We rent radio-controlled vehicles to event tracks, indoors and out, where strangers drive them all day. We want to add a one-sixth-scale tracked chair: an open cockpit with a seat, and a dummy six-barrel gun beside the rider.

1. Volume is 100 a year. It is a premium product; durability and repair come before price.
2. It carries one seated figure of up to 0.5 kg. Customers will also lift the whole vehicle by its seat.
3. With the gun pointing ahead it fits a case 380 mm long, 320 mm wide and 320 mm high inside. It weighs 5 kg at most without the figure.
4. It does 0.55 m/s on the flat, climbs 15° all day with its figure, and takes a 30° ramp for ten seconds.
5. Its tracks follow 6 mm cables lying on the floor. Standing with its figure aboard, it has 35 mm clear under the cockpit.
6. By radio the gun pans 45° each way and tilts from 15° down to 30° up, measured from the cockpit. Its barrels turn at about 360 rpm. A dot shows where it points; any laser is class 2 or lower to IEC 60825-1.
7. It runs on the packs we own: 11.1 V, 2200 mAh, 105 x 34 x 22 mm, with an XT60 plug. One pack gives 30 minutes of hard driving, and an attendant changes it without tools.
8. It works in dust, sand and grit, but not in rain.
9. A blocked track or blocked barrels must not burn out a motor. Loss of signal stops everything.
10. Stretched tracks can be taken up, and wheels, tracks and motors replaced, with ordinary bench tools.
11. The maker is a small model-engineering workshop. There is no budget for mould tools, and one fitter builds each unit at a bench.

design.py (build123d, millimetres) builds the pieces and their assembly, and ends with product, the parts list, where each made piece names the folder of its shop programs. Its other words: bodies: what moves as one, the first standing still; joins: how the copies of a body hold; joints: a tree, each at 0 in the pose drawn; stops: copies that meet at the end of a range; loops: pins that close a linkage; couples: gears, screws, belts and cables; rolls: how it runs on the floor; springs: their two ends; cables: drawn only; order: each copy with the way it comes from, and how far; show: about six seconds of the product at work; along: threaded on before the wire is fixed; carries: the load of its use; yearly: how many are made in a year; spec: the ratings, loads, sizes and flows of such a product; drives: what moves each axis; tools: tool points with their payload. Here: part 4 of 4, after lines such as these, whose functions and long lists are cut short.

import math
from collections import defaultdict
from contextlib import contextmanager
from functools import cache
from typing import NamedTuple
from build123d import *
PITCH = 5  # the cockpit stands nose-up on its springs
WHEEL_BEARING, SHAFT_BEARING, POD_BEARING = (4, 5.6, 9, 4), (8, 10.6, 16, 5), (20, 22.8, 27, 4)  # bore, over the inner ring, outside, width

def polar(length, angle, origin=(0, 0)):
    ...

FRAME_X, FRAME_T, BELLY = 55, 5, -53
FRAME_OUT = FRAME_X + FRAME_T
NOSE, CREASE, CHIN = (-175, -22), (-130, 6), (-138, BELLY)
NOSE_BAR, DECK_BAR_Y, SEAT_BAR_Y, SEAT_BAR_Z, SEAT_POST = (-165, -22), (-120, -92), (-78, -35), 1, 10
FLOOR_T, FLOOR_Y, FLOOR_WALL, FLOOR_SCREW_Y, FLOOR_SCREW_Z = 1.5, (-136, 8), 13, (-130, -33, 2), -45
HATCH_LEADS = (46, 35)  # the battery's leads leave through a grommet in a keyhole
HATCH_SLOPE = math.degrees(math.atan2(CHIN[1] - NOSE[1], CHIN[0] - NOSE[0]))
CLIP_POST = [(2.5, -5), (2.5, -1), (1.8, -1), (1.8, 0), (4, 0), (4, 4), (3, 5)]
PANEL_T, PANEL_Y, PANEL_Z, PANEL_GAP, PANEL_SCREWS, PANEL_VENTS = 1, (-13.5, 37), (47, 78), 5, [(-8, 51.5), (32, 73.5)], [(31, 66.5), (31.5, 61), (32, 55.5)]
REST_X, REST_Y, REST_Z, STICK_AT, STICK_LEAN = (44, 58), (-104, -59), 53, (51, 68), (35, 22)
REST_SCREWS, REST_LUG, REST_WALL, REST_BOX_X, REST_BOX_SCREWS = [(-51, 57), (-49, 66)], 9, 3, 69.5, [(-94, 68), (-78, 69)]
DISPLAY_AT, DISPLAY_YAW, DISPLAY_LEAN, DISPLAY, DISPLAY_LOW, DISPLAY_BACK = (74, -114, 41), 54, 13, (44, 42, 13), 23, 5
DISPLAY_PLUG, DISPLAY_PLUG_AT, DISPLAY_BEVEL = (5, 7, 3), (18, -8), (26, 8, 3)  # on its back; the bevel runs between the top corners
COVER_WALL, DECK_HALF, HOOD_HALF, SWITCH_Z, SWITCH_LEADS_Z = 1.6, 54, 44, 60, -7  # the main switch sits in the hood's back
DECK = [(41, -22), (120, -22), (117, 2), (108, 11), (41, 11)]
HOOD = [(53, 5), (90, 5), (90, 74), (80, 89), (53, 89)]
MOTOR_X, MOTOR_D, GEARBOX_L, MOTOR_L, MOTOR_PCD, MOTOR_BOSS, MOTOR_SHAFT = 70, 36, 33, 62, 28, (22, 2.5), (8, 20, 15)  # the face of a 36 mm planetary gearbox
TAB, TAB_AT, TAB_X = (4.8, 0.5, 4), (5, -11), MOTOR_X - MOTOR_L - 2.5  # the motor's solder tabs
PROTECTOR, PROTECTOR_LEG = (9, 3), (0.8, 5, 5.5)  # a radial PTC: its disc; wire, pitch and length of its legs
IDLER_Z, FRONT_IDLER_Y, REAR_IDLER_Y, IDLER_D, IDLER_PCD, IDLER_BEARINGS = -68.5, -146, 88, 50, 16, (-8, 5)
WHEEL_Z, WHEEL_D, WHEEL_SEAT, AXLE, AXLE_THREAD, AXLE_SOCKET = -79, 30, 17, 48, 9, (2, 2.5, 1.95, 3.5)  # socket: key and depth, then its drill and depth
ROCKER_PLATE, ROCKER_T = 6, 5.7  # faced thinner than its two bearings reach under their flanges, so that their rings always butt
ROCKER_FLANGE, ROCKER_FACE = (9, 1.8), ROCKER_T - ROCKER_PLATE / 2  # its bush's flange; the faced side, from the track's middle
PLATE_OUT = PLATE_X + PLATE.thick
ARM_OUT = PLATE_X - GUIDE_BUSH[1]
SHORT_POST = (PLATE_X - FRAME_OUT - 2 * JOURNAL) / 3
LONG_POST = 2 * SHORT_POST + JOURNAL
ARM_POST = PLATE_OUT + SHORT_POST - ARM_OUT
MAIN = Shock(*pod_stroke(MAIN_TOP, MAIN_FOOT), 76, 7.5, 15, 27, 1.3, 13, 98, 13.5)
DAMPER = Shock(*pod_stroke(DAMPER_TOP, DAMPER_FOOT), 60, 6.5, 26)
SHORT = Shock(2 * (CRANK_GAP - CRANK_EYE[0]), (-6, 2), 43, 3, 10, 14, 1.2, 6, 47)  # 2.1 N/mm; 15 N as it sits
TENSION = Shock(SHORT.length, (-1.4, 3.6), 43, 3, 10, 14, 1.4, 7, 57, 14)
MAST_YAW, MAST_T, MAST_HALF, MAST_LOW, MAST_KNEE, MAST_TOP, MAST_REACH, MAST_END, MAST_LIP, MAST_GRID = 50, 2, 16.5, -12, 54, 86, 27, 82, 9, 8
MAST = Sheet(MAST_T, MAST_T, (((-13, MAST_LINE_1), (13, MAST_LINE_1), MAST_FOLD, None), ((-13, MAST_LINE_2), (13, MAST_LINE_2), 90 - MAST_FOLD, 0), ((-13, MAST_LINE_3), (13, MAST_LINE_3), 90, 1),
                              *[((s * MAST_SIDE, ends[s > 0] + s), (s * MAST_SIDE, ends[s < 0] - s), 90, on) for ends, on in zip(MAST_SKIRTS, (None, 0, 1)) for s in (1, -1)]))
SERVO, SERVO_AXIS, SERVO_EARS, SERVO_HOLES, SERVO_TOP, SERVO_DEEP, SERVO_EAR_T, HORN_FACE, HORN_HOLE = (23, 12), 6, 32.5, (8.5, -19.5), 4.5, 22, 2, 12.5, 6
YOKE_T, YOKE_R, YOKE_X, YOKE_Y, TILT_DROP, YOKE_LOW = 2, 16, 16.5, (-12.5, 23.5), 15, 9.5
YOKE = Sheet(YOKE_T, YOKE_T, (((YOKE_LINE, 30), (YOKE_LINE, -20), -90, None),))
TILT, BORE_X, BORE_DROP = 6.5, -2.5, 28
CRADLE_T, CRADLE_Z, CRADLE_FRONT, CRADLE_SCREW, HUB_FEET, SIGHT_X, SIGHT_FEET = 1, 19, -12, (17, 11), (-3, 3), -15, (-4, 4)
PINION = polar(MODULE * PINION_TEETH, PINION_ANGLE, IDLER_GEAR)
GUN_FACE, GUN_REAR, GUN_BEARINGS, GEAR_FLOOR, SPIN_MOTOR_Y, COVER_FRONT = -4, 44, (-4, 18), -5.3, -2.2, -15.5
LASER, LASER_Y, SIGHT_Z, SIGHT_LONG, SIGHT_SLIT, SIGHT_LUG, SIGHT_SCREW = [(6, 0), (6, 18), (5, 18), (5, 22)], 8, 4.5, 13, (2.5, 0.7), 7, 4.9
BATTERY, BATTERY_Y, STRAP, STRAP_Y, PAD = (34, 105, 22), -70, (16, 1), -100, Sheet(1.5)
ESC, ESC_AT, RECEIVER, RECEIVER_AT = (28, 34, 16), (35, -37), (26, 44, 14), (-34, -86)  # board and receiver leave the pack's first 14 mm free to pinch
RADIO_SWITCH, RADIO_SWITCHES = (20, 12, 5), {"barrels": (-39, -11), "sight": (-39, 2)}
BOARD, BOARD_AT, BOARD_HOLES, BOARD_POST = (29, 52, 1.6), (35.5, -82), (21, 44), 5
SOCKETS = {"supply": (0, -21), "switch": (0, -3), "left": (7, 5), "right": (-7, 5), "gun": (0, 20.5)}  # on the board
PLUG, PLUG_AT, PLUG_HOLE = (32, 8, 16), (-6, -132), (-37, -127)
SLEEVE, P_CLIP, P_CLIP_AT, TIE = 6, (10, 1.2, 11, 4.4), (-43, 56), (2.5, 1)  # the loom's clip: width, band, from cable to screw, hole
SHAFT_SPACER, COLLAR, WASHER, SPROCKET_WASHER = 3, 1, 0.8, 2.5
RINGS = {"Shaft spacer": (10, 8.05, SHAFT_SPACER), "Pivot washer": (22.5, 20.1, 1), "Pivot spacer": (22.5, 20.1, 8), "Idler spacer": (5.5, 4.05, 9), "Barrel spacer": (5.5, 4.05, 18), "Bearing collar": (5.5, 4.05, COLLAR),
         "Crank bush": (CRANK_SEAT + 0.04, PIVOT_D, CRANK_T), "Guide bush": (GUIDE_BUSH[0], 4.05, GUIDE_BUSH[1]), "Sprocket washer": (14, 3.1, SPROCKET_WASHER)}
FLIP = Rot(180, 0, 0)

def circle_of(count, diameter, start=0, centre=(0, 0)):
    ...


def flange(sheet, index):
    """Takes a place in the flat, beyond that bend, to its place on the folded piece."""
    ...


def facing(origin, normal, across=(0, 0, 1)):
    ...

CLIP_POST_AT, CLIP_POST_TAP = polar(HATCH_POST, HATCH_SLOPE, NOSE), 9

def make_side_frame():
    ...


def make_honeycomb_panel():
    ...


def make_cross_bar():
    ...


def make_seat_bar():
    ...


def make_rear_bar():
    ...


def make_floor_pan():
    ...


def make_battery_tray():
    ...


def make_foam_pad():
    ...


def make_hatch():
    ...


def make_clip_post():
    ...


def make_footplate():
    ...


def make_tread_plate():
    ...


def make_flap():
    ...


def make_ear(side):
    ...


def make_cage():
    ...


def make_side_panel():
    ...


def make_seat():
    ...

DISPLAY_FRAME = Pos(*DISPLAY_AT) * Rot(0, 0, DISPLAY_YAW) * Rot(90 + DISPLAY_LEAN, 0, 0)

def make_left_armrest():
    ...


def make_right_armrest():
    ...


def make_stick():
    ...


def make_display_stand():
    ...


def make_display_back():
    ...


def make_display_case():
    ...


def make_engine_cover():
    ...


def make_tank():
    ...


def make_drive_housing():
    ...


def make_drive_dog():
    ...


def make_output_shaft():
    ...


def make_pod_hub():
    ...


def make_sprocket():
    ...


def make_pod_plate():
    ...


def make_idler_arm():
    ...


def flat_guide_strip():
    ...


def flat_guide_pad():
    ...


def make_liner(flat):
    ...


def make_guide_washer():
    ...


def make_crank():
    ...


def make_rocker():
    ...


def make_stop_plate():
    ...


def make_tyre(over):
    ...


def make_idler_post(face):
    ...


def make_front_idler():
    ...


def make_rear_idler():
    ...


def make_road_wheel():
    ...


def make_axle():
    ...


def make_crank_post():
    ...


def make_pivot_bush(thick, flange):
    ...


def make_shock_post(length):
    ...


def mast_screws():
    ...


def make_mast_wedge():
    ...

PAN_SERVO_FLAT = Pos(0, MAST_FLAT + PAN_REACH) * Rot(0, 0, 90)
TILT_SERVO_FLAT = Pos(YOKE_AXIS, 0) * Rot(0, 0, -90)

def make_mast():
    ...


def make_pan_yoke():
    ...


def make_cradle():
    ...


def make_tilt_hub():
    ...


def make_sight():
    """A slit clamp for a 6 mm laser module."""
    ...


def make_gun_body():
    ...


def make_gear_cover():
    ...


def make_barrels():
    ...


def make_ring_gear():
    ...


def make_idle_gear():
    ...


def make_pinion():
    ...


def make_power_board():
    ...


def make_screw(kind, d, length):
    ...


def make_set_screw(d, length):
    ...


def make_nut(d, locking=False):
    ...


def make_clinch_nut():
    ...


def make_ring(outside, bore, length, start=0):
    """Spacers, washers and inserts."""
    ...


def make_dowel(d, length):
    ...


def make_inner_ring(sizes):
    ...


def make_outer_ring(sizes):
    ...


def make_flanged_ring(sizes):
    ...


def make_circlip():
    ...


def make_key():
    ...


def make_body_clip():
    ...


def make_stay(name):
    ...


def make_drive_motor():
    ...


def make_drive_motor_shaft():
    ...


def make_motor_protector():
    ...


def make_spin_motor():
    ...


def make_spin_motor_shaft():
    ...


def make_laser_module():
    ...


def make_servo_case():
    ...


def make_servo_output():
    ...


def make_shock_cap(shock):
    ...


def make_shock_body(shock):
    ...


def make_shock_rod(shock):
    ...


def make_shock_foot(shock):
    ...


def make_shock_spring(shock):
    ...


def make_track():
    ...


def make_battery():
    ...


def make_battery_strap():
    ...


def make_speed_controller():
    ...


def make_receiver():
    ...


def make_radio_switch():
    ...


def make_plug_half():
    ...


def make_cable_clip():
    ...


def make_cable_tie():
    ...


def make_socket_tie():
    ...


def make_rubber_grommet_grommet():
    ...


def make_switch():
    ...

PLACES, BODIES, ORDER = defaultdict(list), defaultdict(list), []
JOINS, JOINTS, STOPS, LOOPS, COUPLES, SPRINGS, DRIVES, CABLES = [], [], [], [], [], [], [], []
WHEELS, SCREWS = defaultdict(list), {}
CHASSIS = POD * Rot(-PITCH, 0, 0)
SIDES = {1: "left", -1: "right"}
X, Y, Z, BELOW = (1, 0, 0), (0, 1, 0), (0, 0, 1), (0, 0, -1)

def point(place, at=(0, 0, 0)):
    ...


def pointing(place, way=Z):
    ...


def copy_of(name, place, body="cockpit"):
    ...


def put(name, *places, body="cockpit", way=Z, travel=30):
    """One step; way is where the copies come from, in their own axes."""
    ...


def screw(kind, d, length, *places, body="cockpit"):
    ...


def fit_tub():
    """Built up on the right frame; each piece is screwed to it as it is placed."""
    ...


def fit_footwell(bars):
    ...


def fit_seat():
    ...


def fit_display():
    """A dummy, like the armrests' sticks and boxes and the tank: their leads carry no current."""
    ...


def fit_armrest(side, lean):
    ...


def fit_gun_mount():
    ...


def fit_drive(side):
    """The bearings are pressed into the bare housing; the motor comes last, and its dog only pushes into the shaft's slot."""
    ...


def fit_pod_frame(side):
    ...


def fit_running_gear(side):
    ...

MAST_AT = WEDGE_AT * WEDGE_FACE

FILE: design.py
PAN_SERVO = MAST_AT * flange(MAST, 1) * PAN_SERVO_FLAT
YOKE_AT = Pos(PAN_SERVO.position) * Rot(-PITCH, 0, 0) * Pos(0, 0, -HORN_FACE - YOKE_T)
TILT_SERVO = YOKE_AT * flange(YOKE, 0) * TILT_SERVO_FLAT * Pos(0, 0, YOKE_T) * FLIP
GUN = YOKE_AT * Pos(0, 0, -TILT_DROP) * Rot(-TILT, 0, 0) * Pos(BORE_X, 0, -BORE_DROP)


def cable(d, colour, *stations):
    """Each station is a place and a heading in the cockpit's axes, then the body if that is another."""
    through = [[body, point(CHASSIS, at), pointing(CHASSIS, Vector(way).normalized())] for at, way, body in ((*station, "cockpit")[:3] for station in stations)]
    CABLES.append({"d": d, "finish": f"{colour} plastic", "through": through})


def wire_up():
    floor, back, right = BELLY + FLOOR_T, (0, -1, 0), (-1, 0, 0)
    socket = lambda name, x=0: (BOARD_AT[0] + SOCKETS[name][0] + x, BOARD_AT[1] + SOCKETS[name][1], floor + BOARD_POST + BOARD[2])
    channel = lambda k, y=0: (RECEIVER_AT[0] + 2.54 * (k - 4), RECEIVER_AT[1] + RECEIVER[1] / 2 - 6 + y, floor + RECEIVER[2] - 3)
    controller = lambda side, x: (side * ESC_AT[0] + x, ESC_AT[1] - 14, floor + ESC[2] - 5)
    relay = lambda name, x, y=0: (RADIO_SWITCHES[name][0] + x, RADIO_SWITCHES[name][1] + y, floor + RADIO_SWITCH[2])
    on_gun = lambda at, way: (point(CHASSIS.inverse() * GUN, at), pointing(CHASSIS.inverse() * GUN, way), "tilt")
    through_hatch, outward = lambda x: (HATCH_LEADS[0] + x, *polar(HATCH_LEADS[1], HATCH_SLOPE, NOSE)), (0, *polar(1, HATCH_SLOPE - 90))
    clipped = [((-FRAME_OUT - SLEEVE / 2 - P_CLIP[1], P_CLIP_AT[0] + P_CLIP[2], P_CLIP_AT[1] + s * P_CLIP[0] / 2), Z) for s in (-1, 1)]
    loom = [((-47, -62, -12), (-0.1, 0.6, 0.8)), ((-49, -38, 13), (0, 1, 0.6)), ((-57.5, -17, 33), (-0.8, -0.2, 0.6)), *clipped, ((-66, -33, 100), (-0.1, -0.1, 1)),
            ((-70, -42, 136), (-0.3, -0.5, 1)), ((-80, -59, 159), (-0.5, -1, 0.3)), ((-85, -71, 159), (-0.5, -1, -0.4)), ((-89, -78, 154), (-0.5, -0.7, -0.7))]
    to_pan = [loom[-1], ((-104, -88, 150), (-1, -0.3, 0)), ((-122, -88, 156), (-1, 0.4, 0.6)), ((-127, -74, 166), (0.4, 1, 0.3))]
    to_tilt = [loom[-1], ((-91, -81, 140), BELOW), ((-90, -79, 126), (0.1, 0.2, -1), "pan")]
    for pole, colour in ((1, "red"), (-1, "black")):
        plug = (PLUG_AT[1], BELLY - PLUG[2] / 2 - 3.6 * pole)
        cable(3, colour, ((3 * pole - 3, BATTERY_Y - BATTERY[1] / 2, -37 + 3 * pole), back), ((20, -136 - pole, -33 + 2 * pole), X), (through_hatch(1.6 * pole), outward),
              ((46 + 2 * pole, -153, -59), (-0.3, 0.3, -1)), ((33 + pole, -139, -66 - 3 * pole), (-1, 0.5, -0.1)), ((PLUG_AT[0] + PLUG[0] / 2, *plug), right))
        cable(3, colour, ((PLUG_AT[0] - PLUG[0] / 2, *plug), right), *[((PLUG_HOLE[0] - 1.6 * pole, PLUG_HOLE[1], z), Z) for z in (BELLY, floor + 6)], ((-20, -123, -15 + 2 * pole), (1, 0.2, 0)),
              ((19, -108, -15 + 2 * pole), (1, 0.3, 0)), (socket("supply", 2.5 * pole), BELOW))
        cable(2.5, "red", (socket("switch", 2.5 * pole), Z), ((35 + 2 * pole, -70, -22), Y), ((27 + 2 * pole, -8, -26), Y), ((5 + 2 * pole, DECK[0][0], SWITCH_LEADS_Z), (-0.2, 1, 0.2)),
              ((3.5 + 3.5 * pole, 72, 25), Z), ((3.5 + 3.5 * pole, HOOD[1][0] - 17, SWITCH_Z - 2.4), Z))
        cable(2, colour, (socket("left", 2.5 * pole), Z), ((42.5 + 2.5 * pole, -64, -28), Y), (controller(1, 7 + 2.5 * pole), BELOW))
        cable(2, colour, (socket("right", 2.5 * pole), Z), ((15, -72 + 1.5 * pole, -17), (-1, 0.4, 0)), ((-15, -58 + 1.5 * pole, -17), (-1, 0.4, 0)), (controller(-1, 7 + 2.5 * pole), BELOW))
        for side in SIDES:  # the red lead goes to the protector's free leg, the black one to the motor's other tab
            start, tab = ((side * (ESC_AT[0] - 6 + 2 * pole), ESC_AT[1] + ESC[1] / 2, floor + 8), Y), (side * TAB_X, pole * TAB_AT[0], TAB_AT[1])
            if pole > 0:
                cable(2, colour, start, ((side * 15, 2, -38), (-side, 0.5, 0.4)), ((side * 1.3, tab[1], -18), Z), ((tab[0], tab[1], tab[2] + PROTECTOR_LEG[1] + 0.5), (side, 0, 1)))
            else:
                cable(2, colour, start, ((side * 14, -8, -38), (-side, 0.3, 0.4)), (tab, Z))
        cable(1.2, colour, (socket("gun", 1.25 * pole), Z), ((18, -52 + pole, -20), (-1, 0.5, 0)), ((-22, -26 + pole, -22), (-1, 0.7, -0.2)), (relay("barrels", 1.25 * pole), BELOW))
        cable(1.2, colour, (channel(7, 1.25 * pole), Z), ((-29 + 0.7 * pole, -52, -21), Y), ((-37 + 0.7 * pole, -14, -23), (-0.3, 1, -0.4)), (relay("sight", 1.25 * pole), BELOW))
        for name, d, x in (("barrels", 1.2, -45), ("sight", 0.8, -48)):
            start = [(relay(name, -7, 1.5 * pole), Z), ((x + 0.7 * pole, -30, -27), back), ((x + 0.7 * pole, -58, -28), back), ((-46.5, -66, -21), Z), *loom, *to_tilt[1:]]
            if name == "barrels":
                end = [((-92 + 2 * pole, -28, 96), (-0.3, 0.2, -1), "pan"), on_gun((PINION[0] + 4 * pole, SPIN_MOTOR_Y + 27, PINION[1]), back)]
            else:
                end = [on_gun((-3, 27, 17 + 0.5 * pole), right), on_gun((SIGHT_X + pole, LASER_Y, CRADLE_Z + CRADLE_T + SIGHT_Z), back)]
            cable(d, "black", *start, ((-85 + 0.6 * pole, -62, 108 + d), Y, "pan"), *end)
    cable(1.3, "black", (channel(1), Z), ((-43, -60, -30), Y), (controller(-1, -9), BELOW))
    cable(1.3, "black", (channel(2), Z), ((-20, -66, -13), (1, 0.2, 0)), ((14, -55, -14), (1, 0.2, 0)), (controller(1, -9), BELOW))
    for k, name in ((5, "barrels"), (6, "sight")):
        cable(2, "black", (channel(k), Z), ((3 * k - 51, -52, -24), Y), ((3 * k - 51, -22, -26), Y), (relay(name, 7), BELOW))
    cable(1.2, "grey", ((RECEIVER_AT[0], RECEIVER_AT[1] - 15, floor + RECEIVER[2]), Z), ((-36, -80, -14), Y), ((-40, -64, 24), Z))  # the aerial: its tip stands free under the nylon seat
    for sleeve in (loom, to_pan, to_tilt):
        cable(SLEEVE, "black", *sleeve)
    ties = [copy_of("Cable tie", CHASSIS * facing(at, way, Vector(way).cross(Vector(X)))) for at, way in (loom[-4], *loom[-2:], to_pan[-1])]
    ORDER.append({"put": ties, "in_place": "tied"})
    servo_end = lambda place: (point(CHASSIS.inverse() * place, (SERVO_AXIS, 0, 5 - SERVO_DEEP)), pointing(CHASSIS.inverse() * place, right))
    cable(2, "black", (channel(3), Z), *loom, *to_pan[1:], servo_end(PAN_SERVO))
    cable(2, "black", (channel(4), Z), *loom, *to_tilt[1:], (*servo_end(TILT_SERVO), "pan"))
    screen = lambda at, way: (point(DISPLAY_FRAME, at), pointing(DISPLAY_FRAME, way))
    for side in SIDES:
        plug = (side * DISPLAY_PLUG_AT[0], DISPLAY_LOW + DISPLAY[1] / 2 + DISPLAY_PLUG_AT[1], DISPLAY_PLUG[2])
        cable(1.5, "black", screen(plug, (-side, -0.5, 1)), screen((side * 11, DISPLAY_LOW - 1, 3), (0, -1, -0.8)), screen((side * 4, 12, -9), (0, -0.4, -1)),
              ((REST_BOX_X - 5, REST_Y[0] + 12 + 4 * side, 61), Z))
        cable(1.5, "black", ((side * (REST_BOX_X - 4), -82, 73), Z), ((side * 63, -73, 84), (-side * 0.6, 1, 0)), ((side * 53, -65, 75.5), (-side * 0.4, 0, -1)))


def lay_out():
    bars = fit_tub()
    for side in SIDES:
        fit_drive(side)
    fit_footwell(bars)
    fit_seat()
    put("Mast", MAST_AT)
    screw("Button", 2.5, 6, *[MAST_AT * Pos(*at, MAST_T) for at in mast_screws()])
    for side, lean in zip(SIDES, STICK_LEAN):
        fit_armrest(side, lean)
    fit_display()
    for side in SIDES:
        fit_pod_frame(side)
        fit_running_gear(side)
    fit_gun_mount()
    wire_up()


def copies(name, piece):
    return [place * piece for place in PLACES[name]]


lay_out()

if __name__ == "__main__":
    assembly = Compound(children=[
        *copies("Side frame", make_side_frame()),  # Side frame
        *copies("Mast wedge", make_mast_wedge()),  # Mast wedge
        *copies("Cable clip", make_cable_clip()),  # Cable clip
        *copies("Honeycomb panel", make_honeycomb_panel()),  # Honeycomb panel
        *copies("Cross bar", make_cross_bar()),  # Cross bar
        *copies("Floor pan", make_floor_pan()),  # Floor pan
        *copies("Power board", make_power_board()),  # Power board
        *copies("Battery tray", make_battery_tray()),  # Battery tray
        *copies("Speed controller", make_speed_controller()),  # Speed controller
        *copies("Receiver", make_receiver()),  # Receiver
        *copies("Radio switch", make_radio_switch()),  # Radio switch
        *copies("Supply socket", make_plug_half()),  # Supply socket
        *copies("Battery plug", make_plug_half()),  # Battery plug
        *copies("Socket tie", make_socket_tie()),  # Socket tie
        *copies("Grommet", make_rubber_grommet_grommet()),  # Grommet
        *copies("Foam pad", make_foam_pad()),  # Foam pad
        *copies("Battery", make_battery()),  # Battery
        *copies("Battery strap", make_battery_strap()),  # Battery strap
        *copies("Drive motor", make_drive_motor()),  # Drive motor
        *copies("Drive motor shaft", make_drive_motor_shaft()),  # Drive motor shaft
        *copies("Motor protector", make_motor_protector()),  # Motor protector
        *copies("Drive dog", make_drive_dog()),  # Drive dog
        *copies("Output shaft", make_output_shaft()),  # Output shaft
        *copies("Shaft bearing inner ring", make_inner_ring(SHAFT_BEARING)),  # Shaft bearing inner ring
        *copies("Shaft bearing outer ring", make_outer_ring(SHAFT_BEARING)),  # Shaft bearing outer ring
        *copies("Shaft spacer", make_ring(*RINGS["Shaft spacer"])),  # Shaft spacer
        *copies("Drive housing", make_drive_housing()),  # Drive housing
        *copies("Footplate", make_footplate()),  # Footplate
        *copies("Tread plate", make_tread_plate()),  # Tread plate
        *copies("Flap", make_flap()),  # Flap
        *copies("Right ear", make_ear(1)),  # Right ear
        *copies("Left ear", make_ear(-1)),  # Left ear
        *copies("Clip post", make_clip_post()),  # Clip post
        *copies("Hatch", make_hatch()),  # Hatch
        *copies("Body clip", make_body_clip()),  # Body clip
        *copies("Seat", make_seat()),  # Seat
        *copies("Seat bar", make_seat_bar()),  # Seat bar
        *copies("Engine cover", make_engine_cover()),  # Engine cover
        *copies("Tank", make_tank()),  # Tank
        *copies("Main switch", make_switch()),  # Main switch
        *copies("Rear bar", make_rear_bar()),  # Rear bar
        *copies("Cage", make_cage()),  # Cage
        *copies("Upper stay", make_stay("Upper stay")),  # Upper stay
        *copies("Lower stay", make_stay("Lower stay")),  # Lower stay
        *copies("Side panel", make_side_panel()),  # Side panel
        *copies("Mast", make_mast()),  # Mast
        *copies("Left armrest", make_left_armrest()),  # Left armrest
        *copies("Stick", make_stick()),  # Stick
        *copies("Right armrest", make_right_armrest()),  # Right armrest
        *copies("Display stand", make_display_stand()),  # Display stand
        *copies("Display case", make_display_case()),  # Display case
        *copies("Display back", make_display_back()),  # Display back
        *copies("Long shock post", make_shock_post(LONG_POST)),  # Long shock post
        *copies("Short shock post", make_shock_post(SHORT_POST)),  # Short shock post
        *copies("Pod hub", make_pod_hub()),  # Pod hub
        *copies("Pod bearing inner ring", make_inner_ring(POD_BEARING)),  # Pod bearing inner ring
        *copies("Pod bearing outer ring", make_outer_ring(POD_BEARING)),  # Pod bearing outer ring
        *copies("Pivot spacer", make_ring(*RINGS["Pivot spacer"])),  # Pivot spacer
        *copies("Pod plate", make_pod_plate()),  # Pod plate
        *copies("Crank post", make_crank_post()),  # Crank post
        *copies("Rear idler post", make_idler_post(PLATE_OUT)),  # Rear idler post
        *copies("Guide strip", make_liner(flat_guide_strip())),  # Guide strip
        *copies("Guide bush", make_ring(*RINGS["Guide bush"])),  # Guide bush
        *copies("Idler arm", make_idler_arm()),  # Idler arm
        *copies("Guide pad", make_liner(flat_guide_pad())),  # Guide pad
        *copies("Guide washer", make_guide_washer()),  # Guide washer
        *copies("Front idler post", make_idler_post(ARM_OUT)),  # Front idler post
        *copies("Main shock body", make_shock_body(MAIN)),  # Main shock body
        *copies("Main shock rod", make_shock_rod(MAIN)),  # Main shock rod
        *copies("Main shock cap", make_shock_cap(MAIN)),  # Main shock cap
        *copies("Main shock foot", make_shock_foot(MAIN)),  # Main shock foot
        *copies("Main shock spring", make_shock_spring(MAIN)),  # Main shock spring
        *copies("Damper body", make_shock_body(DAMPER)),  # Damper body
        *copies("Damper rod", make_shock_rod(DAMPER)),  # Damper rod
        *copies("Damper cap", make_shock_cap(DAMPER)),  # Damper cap
        *copies("Damper foot", make_shock_foot(DAMPER)),  # Damper foot
        *copies("Pivot washer", make_ring(*RINGS["Pivot washer"])),  # Pivot washer
        *copies("Circlip", make_circlip()),  # Circlip
        *copies("Arm shock post", make_shock_post(ARM_POST)),  # Arm shock post
        *copies("Tension shock body", make_shock_body(TENSION)),  # Tension shock body
        *copies("Tension shock rod", make_shock_rod(TENSION)),  # Tension shock rod
        *copies("Tension shock cap", make_shock_cap(TENSION)),  # Tension shock cap
        *copies("Tension shock foot", make_shock_foot(TENSION)),  # Tension shock foot
        *copies("Tension shock spring", make_shock_spring(TENSION)),  # Tension shock spring
        *copies("Short shock body", make_shock_body(SHORT)),  # Short shock body
        *copies("Short shock rod", make_shock_rod(SHORT)),  # Short shock rod
        *copies("Short shock cap", make_shock_cap(SHORT)),  # Short shock cap
        *copies("Short shock foot", make_shock_foot(SHORT)),  # Short shock foot
        *copies("Short shock spring", make_shock_spring(SHORT)),  # Short shock spring
        *copies("Front idler", make_front_idler()),  # Front idler
        *copies("Wheel bearing inner ring", make_inner_ring(WHEEL_BEARING)),  # Wheel bearing inner ring
        *copies("Wheel bearing outer ring", make_outer_ring(WHEEL_BEARING)),  # Wheel bearing outer ring
        *copies("Idler spacer", make_ring(*RINGS["Idler spacer"])),  # Idler spacer
        *copies("Bearing collar", make_ring(*RINGS["Bearing collar"])),  # Bearing collar
        *copies("Rear idler", make_rear_idler()),  # Rear idler
        *copies("Idler tyre", make_tyre(IDLER_D)),  # Idler tyre
        *copies("Stop plate", make_stop_plate()),  # Stop plate
        *copies("Crank", make_crank()),  # Crank
        *copies("Crank bush", make_ring(*RINGS["Crank bush"])),  # Crank bush
        *copies("Rocker bush", make_pivot_bush(ROCKER_T, ROCKER_FLANGE)),  # Rocker bush
        *copies("Rocker", make_rocker()),  # Rocker
        *copies("Flanged bearing inner ring", make_inner_ring(WHEEL_BEARING)),  # Flanged bearing inner ring
        *copies("Flanged bearing outer ring", make_flanged_ring(WHEEL_BEARING)),  # Flanged bearing outer ring
        *copies("Axle", make_axle()),  # Axle
        *copies("Road wheel", make_road_wheel()),  # Road wheel
        *copies("Wheel tyre", make_tyre(WHEEL_D)),  # Wheel tyre
        *copies("Key", make_key()),  # Key
        *copies("Sprocket", make_sprocket()),  # Sprocket
        *copies("Sprocket washer", make_ring(*RINGS["Sprocket washer"])),  # Sprocket washer
        *copies("Track", make_track()),  # Track
        *copies("Servo case", make_servo_case()),  # Servo case
        *copies("Servo output", make_servo_output()),  # Servo output
        *copies("Pan yoke", make_pan_yoke()),  # Pan yoke
        *copies("Tilt hub", make_tilt_hub()),  # Tilt hub
        *copies("Cradle", make_cradle()),  # Cradle
        *copies("Sight", make_sight()),  # Sight
        *copies("Laser module", make_laser_module()),  # Laser module
        *copies("Gun body", make_gun_body()),  # Gun body
        *copies("Barrel spacer", make_ring(*RINGS["Barrel spacer"])),  # Barrel spacer
        *copies("Spin motor", make_spin_motor()),  # Spin motor
        *copies("Spin motor shaft", make_spin_motor_shaft()),  # Spin motor shaft
        *copies("Pinion", make_pinion()),  # Pinion
        *copies("Idle gear", make_idle_gear()),  # Idle gear
        *copies("Gear cover", make_gear_cover()),  # Gear cover
        *copies("Barrels", make_barrels()),  # Barrels
        *copies("Ring gear", make_ring_gear()),  # Ring gear
        *copies("Cable tie", make_cable_tie()),  # Cable tie
        *copies("Button screw M2.5x10", make_screw("Button", 2.5, 10)),  # Button screw M2.5x10
        *copies("Button screw M2.5x12", make_screw("Button", 2.5, 12)),  # Button screw M2.5x12
        *copies("Button screw M2.5x6", make_screw("Button", 2.5, 6)),  # Button screw M2.5x6
        *copies("Button screw M2.5x8", make_screw("Button", 2.5, 8)),  # Button screw M2.5x8
        *copies("Button screw M3x10", make_screw("Button", 3, 10)),  # Button screw M3x10
        *copies("Button screw M3x12", make_screw("Button", 3, 12)),  # Button screw M3x12
        *copies("Button screw M3x6", make_screw("Button", 3, 6)),  # Button screw M3x6
        *copies("Button screw M3x8", make_screw("Button", 3, 8)),  # Button screw M3x8
        *copies("Cap screw M1.6x3", make_screw("Cap", 1.6, 3)),  # Cap screw M1.6x3
        *copies("Cap screw M2.5x8", make_screw("Cap", 2.5, 8)),  # Cap screw M2.5x8
        *copies("Cap screw M3x10", make_screw("Cap", 3, 10)),  # Cap screw M3x10
        *copies("Cap screw M3x12", make_screw("Cap", 3, 12)),  # Cap screw M3x12
        *copies("Cap screw M3x14", make_screw("Cap", 3, 14)),  # Cap screw M3x14
        *copies("Cap screw M3x18", make_screw("Cap", 3, 18)),  # Cap screw M3x18
        *copies("Cap screw M3x20", make_screw("Cap", 3, 20)),  # Cap screw M3x20
        *copies("Cap screw M3x25", make_screw("Cap", 3, 25)),  # Cap screw M3x25
        *copies("Cap screw M3x6", make_screw("Cap", 3, 6)),  # Cap screw M3x6
        *copies("Cap screw M4x12", make_screw("Cap", 4, 12)),  # Cap screw M4x12
        *copies("Cap screw M4x50", make_screw("Cap", 4, 50)),  # Cap screw M4x50
        *copies("Cap screw M4x55", make_screw("Cap", 4, 55)),  # Cap screw M4x55
        *copies("Clinch nut M3", make_clinch_nut()),  # Clinch nut M3
        *copies("Dowel 2x10", make_dowel(2, 10)),  # Dowel 2x10
        *copies("Dowel 3x8", make_dowel(3, 8)),  # Dowel 3x8
        *copies("Insert M3", make_ring(4, 3, 5, -5)),  # Insert M3
        *copies("Insert M4", make_ring(5, 4, 6, -6)),  # Insert M4
        *copies("Large washer M3", make_ring(9, 3.2, WASHER)),  # Large washer M3
        *copies("Lock nut M3", make_nut(3, locking=True)),  # Lock nut M3
        *copies("Lock nut M4", make_nut(4, locking=True)),  # Lock nut M4
        *copies("Nut M2", make_nut(2)),  # Nut M2
        *copies("Nut M2.5", make_nut(2.5)),  # Nut M2.5
        *copies("Pan screw M2x4", make_screw("Pan", 2, 4)),  # Pan screw M2x4
        *copies("Pan screw M2x5", make_screw("Pan", 2, 5)),  # Pan screw M2x5
        *copies("Set screw M2x3", make_set_screw(2, 3)),  # Set screw M2x3
        *copies("Set screw M3x4", make_set_screw(3, 4)),  # Set screw M3x4
        *copies("Spacer M2.5x5", make_ring(5, 2.7, BOARD_POST)),  # Spacer M2.5x5
        *copies("Spacer M3x10", make_ring(6, 3.2, SEAT_POST)),  # Spacer M3x10
        *copies("Spacer M3x5", make_ring(6, 3.2, PANEL_GAP)),  # Spacer M3x5
        *copies("Tapping screw 1.7x14", make_screw("Tapping", 1.7, 14)),  # Tapping screw 1.7x14
        *copies("Tapping screw 1.7x6", make_screw("Tapping", 1.7, 6)),  # Tapping screw 1.7x6
        *copies("Tapping screw 1.7x8", make_screw("Tapping", 1.7, 8)),  # Tapping screw 1.7x8
        *copies("Tapping screw 2.2x13", make_screw("Tapping", 2.2, 13)),  # Tapping screw 2.2x13
        *copies("Tapping screw 2.2x6.5", make_screw("Tapping", 2.2, 6.5)),  # Tapping screw 2.2x6.5
        *copies("Tapping screw 2.2x9.5", make_screw("Tapping", 2.2, 9.5)),  # Tapping screw 2.2x9.5
        *copies("Tapping screw 2.9x13", make_screw("Tapping", 2.9, 13)),  # Tapping screw 2.9x13
        *copies("Tapping screw 2.9x9.5", make_screw("Tapping", 2.9, 9.5)),  # Tapping screw 2.9x9.5
        *copies("Washer M4", make_ring(9, 4.3, WASHER)),  # Washer M4
    ])


def made(names, material, finish=None):
    return {name: {"folder": name.lower().replace(" ", "_"), "material": material, "finish": finish or material.split(" 6")[0].split(" 5")[0].split(" 3")[0].split(" C")[0]} for name in names}


def unit(description, parts):
    """The parts of one bought unit: finish, grams and whatever else each has."""
    return {name: {"bought": description, "finish": finish, "grams": grams, **dict(*more)} for name, (finish, grams, *more) in parts.items()}


def tapped(d, pitch, places, top, bottom):
    return {"threads": [{"male": False, "d": d, "pitch": pitch, "from": [*at, top], "to": [*at, bottom]} for at in places]}


BLACK, GOLD = "black paint", "#d79a1e paint"
PIECES = {
    **made(["Side frame", "Cross bar", "Seat bar", "Rear bar", "Mast wedge", "Drive housing", "Pod hub", "Sprocket", "Front idler", "Rear idler", "Road wheel", "Crank", "Rocker", "Idler arm",
            "Front idler post", "Rear idler post", "Short shock post", "Long shock post", "Arm shock post", "Pod plate"], "aluminium 6061-T6"),
    **made(["Honeycomb panel", "Floor pan", "Footplate", "Cage", "Side panel"], "aluminium 5052-H32"),
    **made(["Hatch", "Tread plate", "Flap", "Left ear", "Right ear", "Display stand", "Mast", "Pan yoke", "Cradle", "Stop plate"], "stainless steel 304"),
    **made(["Output shaft", "Axle", "Crank post", "Clip post", "Guide washer", "Sprocket washer"], "stainless steel 303"),
    **made(["Crank bush", "Rocker bush", "Guide bush", "Shaft spacer", "Pivot washer", "Pivot spacer", "Idler spacer", "Barrel spacer", "Bearing collar", "Pinion", "Idle gear", "Drive dog"], "brass C360"),
    **made(["Guide strip", "Guide pad"], "PTFE", "white plastic"),
    **made(["Wheel tyre", "Idler tyre"], "rubber", "black rubber"),
    **made(["Foam pad"], "foam", "black plastic"),
    **made(["Ring gear"], "acetal (POM)", "black plastic"),
    **made(["Seat", "Left armrest", "Right armrest", "Stick", "Engine cover", "Tank", "Tilt hub", "Sight", "Battery tray"], "PA12", "black plastic"),
    **made(["Gun body", "Gear cover", "Barrels", "Display back", "Display case"], "PA12", "#303336 plastic"),
    **made(["Power board"], "FR4", "green plastic"),
    **SCREWS,
    **{f"Nut M{d}": {"bought": f"ISO4032 M{d}", "finish": "blackened steel"} for d in (2, 2.5)},
    **{name: {"bought": standard, "finish": "blackened steel"} for name, standard in {
        "Lock nut M3": "ISO10511 M3", "Lock nut M4": "ISO10511 M4", "Washer M4": "ISO7089 M4", "Set screw M3x4": "ISO4026 M3x4", "Set screw M2x3": "ISO4026 M2x3"}.items()},
    **{name: {"bought": standard} for name, standard in {
        "Dowel 2x10": "ISO2338 2x10", "Insert M3": "INSERT M3x5", "Insert M4": "INSERT M4x6", "Clinch nut M3": "CLINCH M3"}.items()},
    **{f"{name} {ring} ring": {"bought": f"BEARING {size}"} for name, size in (("Wheel bearing", 684), ("Shaft bearing", 688)) for ring in ("inner", "outer")},
    **unit("thin-section ball bearing 6704-2RS, 20 x 27 x 4", {"Pod bearing inner ring": ("steel", 2.5), "Pod bearing outer ring": ("steel", 3.4)}),
    **unit("flanged ball bearing F684-2RS, 4 x 9 x 4, flange 10.3 x 1", {"Flanged bearing inner ring": ("steel", 0.35), "Flanged bearing outer ring": ("steel", 0.8)}),
    **unit("hardened dowel pin 3 m6 x 8, steel, ISO 8734", {"Dowel 3x8": ("steel", 0.44)}),
    **unit("large washer DIN 9021 M3, 9 x 0.8", {"Large washer M3": ("blackened steel", 0.35)}),
    **unit("shaft circlip DIN 471 20 x 1.2, groove 19 x 1.3", {"Circlip": ("blackened steel", 1.3, {"flexible": True})}),
    **unit("parallel key DIN6885 A 2 x 2 x 8, steel C45", {"Key": ("steel", 0.24)}),
    **unit("aluminium round spacer M2.5 x 5, plain, outside 5", {"Spacer M2.5x5": ("aluminium", 0.2)}),
    **unit("aluminium round spacer M3 x 5, plain, outside 6", {"Spacer M3x5": ("aluminium", 0.3)}),
    **unit("aluminium round spacer M3 x 10, plain, outside 6", {"Spacer M3x10": ("aluminium", 0.55)}),
    **unit("model car body clip, R-clip of 1 mm spring steel wire", {"Body clip": ("steel", 0.35, {"flexible": True, "material": "spring steel"})}),
    **unit("model steering link 40 mm with M2.5 ball ends", {"Upper stay": ("steel", 3)}),
    **unit("model steering link 25 mm with M2.5 ball ends", {"Lower stay": ("steel", 2)}),

    **unit("planetary gear motor 36 mm with short can, 62 long, 12 V 10 W, 200 rpm, 0.3 N m, stall 3.5 A, 8 mm D-shaft", {
        "Drive motor": ("steel", 245, tapped(3, 0.5, circle_of(4, MOTOR_PCD, 45), 0, -7)), "Drive motor shaft": ("steel", 10)}),
    **unit("high-power micro metal gear motor N20, 12 V 1 W, 30:1, 1000 rpm, stall 0.038 N m and 0.75 A, 3 mm D-shaft", {
        "Spin motor": ("steel", 9, tapped(1.6, 0.35, [(-4.5, 0), (4.5, 0)], 0, -2)), "Spin motor shaft": ("steel", 0.6)}),
    **unit("metal-gear, ball-raced micro servo 23 x 12, 6 V, 120 deg travel, stall 0.45 N m, 0.16 s for 60 deg, with aluminium horn", {
        "Servo case": ("black plastic", 18), "Servo output": ("aluminium", 2, tapped(2, 0.4, [(-HORN_HOLE, 0), (HORN_HOLE, 0)], HORN_FACE, HORN_FACE - 3))}),
    **unit("oil-filled coil-over shock for model crawlers, 140 mm, stroke limited to 18 by rubber bump and rebound stops, eyes 4.5 x 4, spring 13.5 x 1.3, 13 coils, free length 98", {
        "Main shock cap": (BLACK, 3), "Main shock body": (GOLD, 9), "Main shock rod": ("chrome", 8), "Main shock foot": (BLACK, 2), "Main shock spring": ("blackened steel", 5.3, {"material": "spring steel"})}),
    **unit("oil-filled damper for model crawlers, 110 mm, stroke limited to 12.5 by rubber bump and rebound stops, eyes 4.5 x 4", {"Damper cap": ("red paint", 2), "Damper body": ("red paint", 7), "Damper rod": ("chrome", 4), "Damper foot": ("red paint", 2)}),
    **unit("oil-filled coil-over shock for model crawlers, 66 mm, stroke 8, eyes 4.5 x 4, spring 13 x 1.2, 6 coils, free length 47", {
        "Short shock cap": (BLACK, 3), "Short shock body": (GOLD, 5), "Short shock rod": ("chrome", 2), "Short shock foot": (BLACK, 1.5), "Short shock spring": ("blackened steel", 2, {"material": "spring steel"})}),
    **unit("oil-filled coil-over shock for model crawlers, 68 mm, stroke limited to 5 by spacers, eyes 4.5 x 4, hard spring 14 x 1.4, 7 coils, free length 57", {
        "Tension shock cap": (BLACK, 3), "Tension shock body": (GOLD, 5), "Tension shock rod": ("chrome", 2), "Tension shock foot": (BLACK, 1.5), "Tension shock spring": ("blackened steel", 3.4, {"material": "spring steel"})}),
    **unit("radial resettable fuse (PTC) 30 V, holds 1.35 A, trips at 2.7 A, tinned copper legs", {"Motor protector": ("yellow plastic", 0.4)}),
    **unit("model tank track chain, 54 mm wide, 10 mm pitch, 68 nylon links on stainless pins", {"Track": ("black plastic", 220, {"material": "PA6"})}),
    **unit("lithium polymer battery pack 3S 11.1 V 2200 mAh, with 15 A protection board and thermistor", {"Battery": ("blue plastic", 175)}),
    **unit("hook-and-loop battery strap 16 mm", {"Battery strap": ("black plastic", 3, {"material": "fabric"})}),
    **unit("brushed speed controller 2-3S 20 A with 6 V 3 A servo supply and low-voltage cut-off", {"Speed controller": ("black plastic", 30)}),
    **unit("radio receiver 2.4 GHz, 6 channels, with failsafe set channel by channel to hold or to a chosen position, 4 to 6.5 V", {"Receiver": ("black plastic", 15)}),
    **unit("radio-controlled on/off switch with three-core receiver lead, high side, 3 to 14 V, 2 A, with flyback diode, off without signal", {"Radio switch": ("black plastic", 3)}),
    **unit("red laser module 6 x 22, 650 nm, class 2 (under 1 mW), with driver, 4.5 to 6.5 V, 25 mA", {"Laser module": (BLACK, 2.5)}),
    **unit("nylon P-clip 6 mm, 10 wide, M4, black", {"Cable clip": ("black plastic", 0.65, {"flexible": True, "material": "PA6"})}),
    **unit("cable tie 2.5 x 100, nylon, 80 N", {"Cable tie": ("black plastic", 0.15, {"flexible": True, "material": "PA6"})}),
    **unit("cable tie 2.5 x 100, nylon, 80 N, black", {"Socket tie": ("black plastic", 0.2, {"flexible": True, "material": "PA6"})}),
    **unit("rubber grommet for a 10 mm hole, 10 x 7, 1.5 mm panel", {"Grommet": ("black rubber", 0.68, {"material": "rubber", "flexible": True})}),
    **unit("XT60 connector pair 60 A", {"Supply socket": ("yellow plastic", 4), "Battery plug": ("black plastic", 4)}),
    **unit("rectangular rocker switch 21 x 15, cut-out 19.2 x 13, 1-pole, 10 A", {"Main switch": ("black plastic", 4)}),
}
PIECES["Clip post"]["threads"] = [{"male": True, "d": 2.5, "pitch": 0.45, "from": [0, 0, CLIP_POST[1][1]], "to": [0, 0, CLIP_POST[0][1]]}]
PIECES["Side frame"]["threads"] = [{"male": False, "d": 2.5, "pitch": 0.45, "from": [*CLIP_POST_AT, FRAME_T / 2], "to": [*polar(CLIP_POST_TAP, HATCH_SLOPE + 90, CLIP_POST_AT), FRAME_T / 2]}]

product = {
    "name": "Radio-controlled 1/6 tracked chair with a pan-and-tilt dummy gun",
    "yearly": 100,
    "pieces": PIECES,
    "bodies": dict(BODIES),
    "joins": JOINS,
    "joints": JOINTS,
    "stops": STOPS,
    "loops": LOOPS,
    "couples": COUPLES,
    "springs": SPRINGS,
    "drives": DRIVES,
    # 11.1 V rail, 10 A fuse against a short: battery, XT60 pair, power board, main switch, then a 20 A speed controller for each track motor,
    # on channels 1 and 2. A PTC on each motor's tab holds its rated 1.2 A and trips on its 3.3 A stall.
    # Gun branch of that rail, behind the board's PTC, which holds 0.25 A and trips on the barrel motor's 0.7 A stall or a chafed lead:
    # a radio switch on channel 5, then the barrel motor. The leads in the loom are dead while it is off.
    # 6 V rail, 3 A, from the left speed controller (the right one's red core is pulled from its plug): receiver, the pan and tilt servos
    # (0.8 A peak each) on channels 3 and 4, and the sight's laser (25 mA) through a radio switch on channel 6,
    # whose load input is fed from the plus and minus pins of the receiver's spare socket.
    # The main switch cuts every drive; on loss of signal the receiver sets channels 1 and 2 to neutral and 5 and 6 to off, and holds 3 and 4.
    # The transmitter comes with the receiver.
    "cables": CABLES,
    "tools": [{"on": "Seat-1", "at": point(CHASSIS, (0, -45, 30)), "payload_kg": 0.5}],
    "carries": [{"on": ["Seat-1"], "newtons": 5}],  # a 1/6 figure
    "rolls": {"along": [0, -1, 0], "wheels": [WHEELS[1][-1]], "driven_by": WHEELS[1][-1][0]},
    "order": ORDER,
    "show": [{"move": {"left sprocket": 360, "right sprocket": 360}, "seconds": 1.5},
             {"move": {"pan": -40, "tilt": 20}, "seconds": 1},
             {"move": {"pan": 25, "tilt": -15, "barrels": -1800}, "seconds": 2, "steady": True},
             {"move": {"pan": 0, "tilt": 0, "left sprocket": 0, "right sprocket": 0}, "seconds": 1.5}],
    "spec": {"grams": 4000, "volts": 11.1},
}
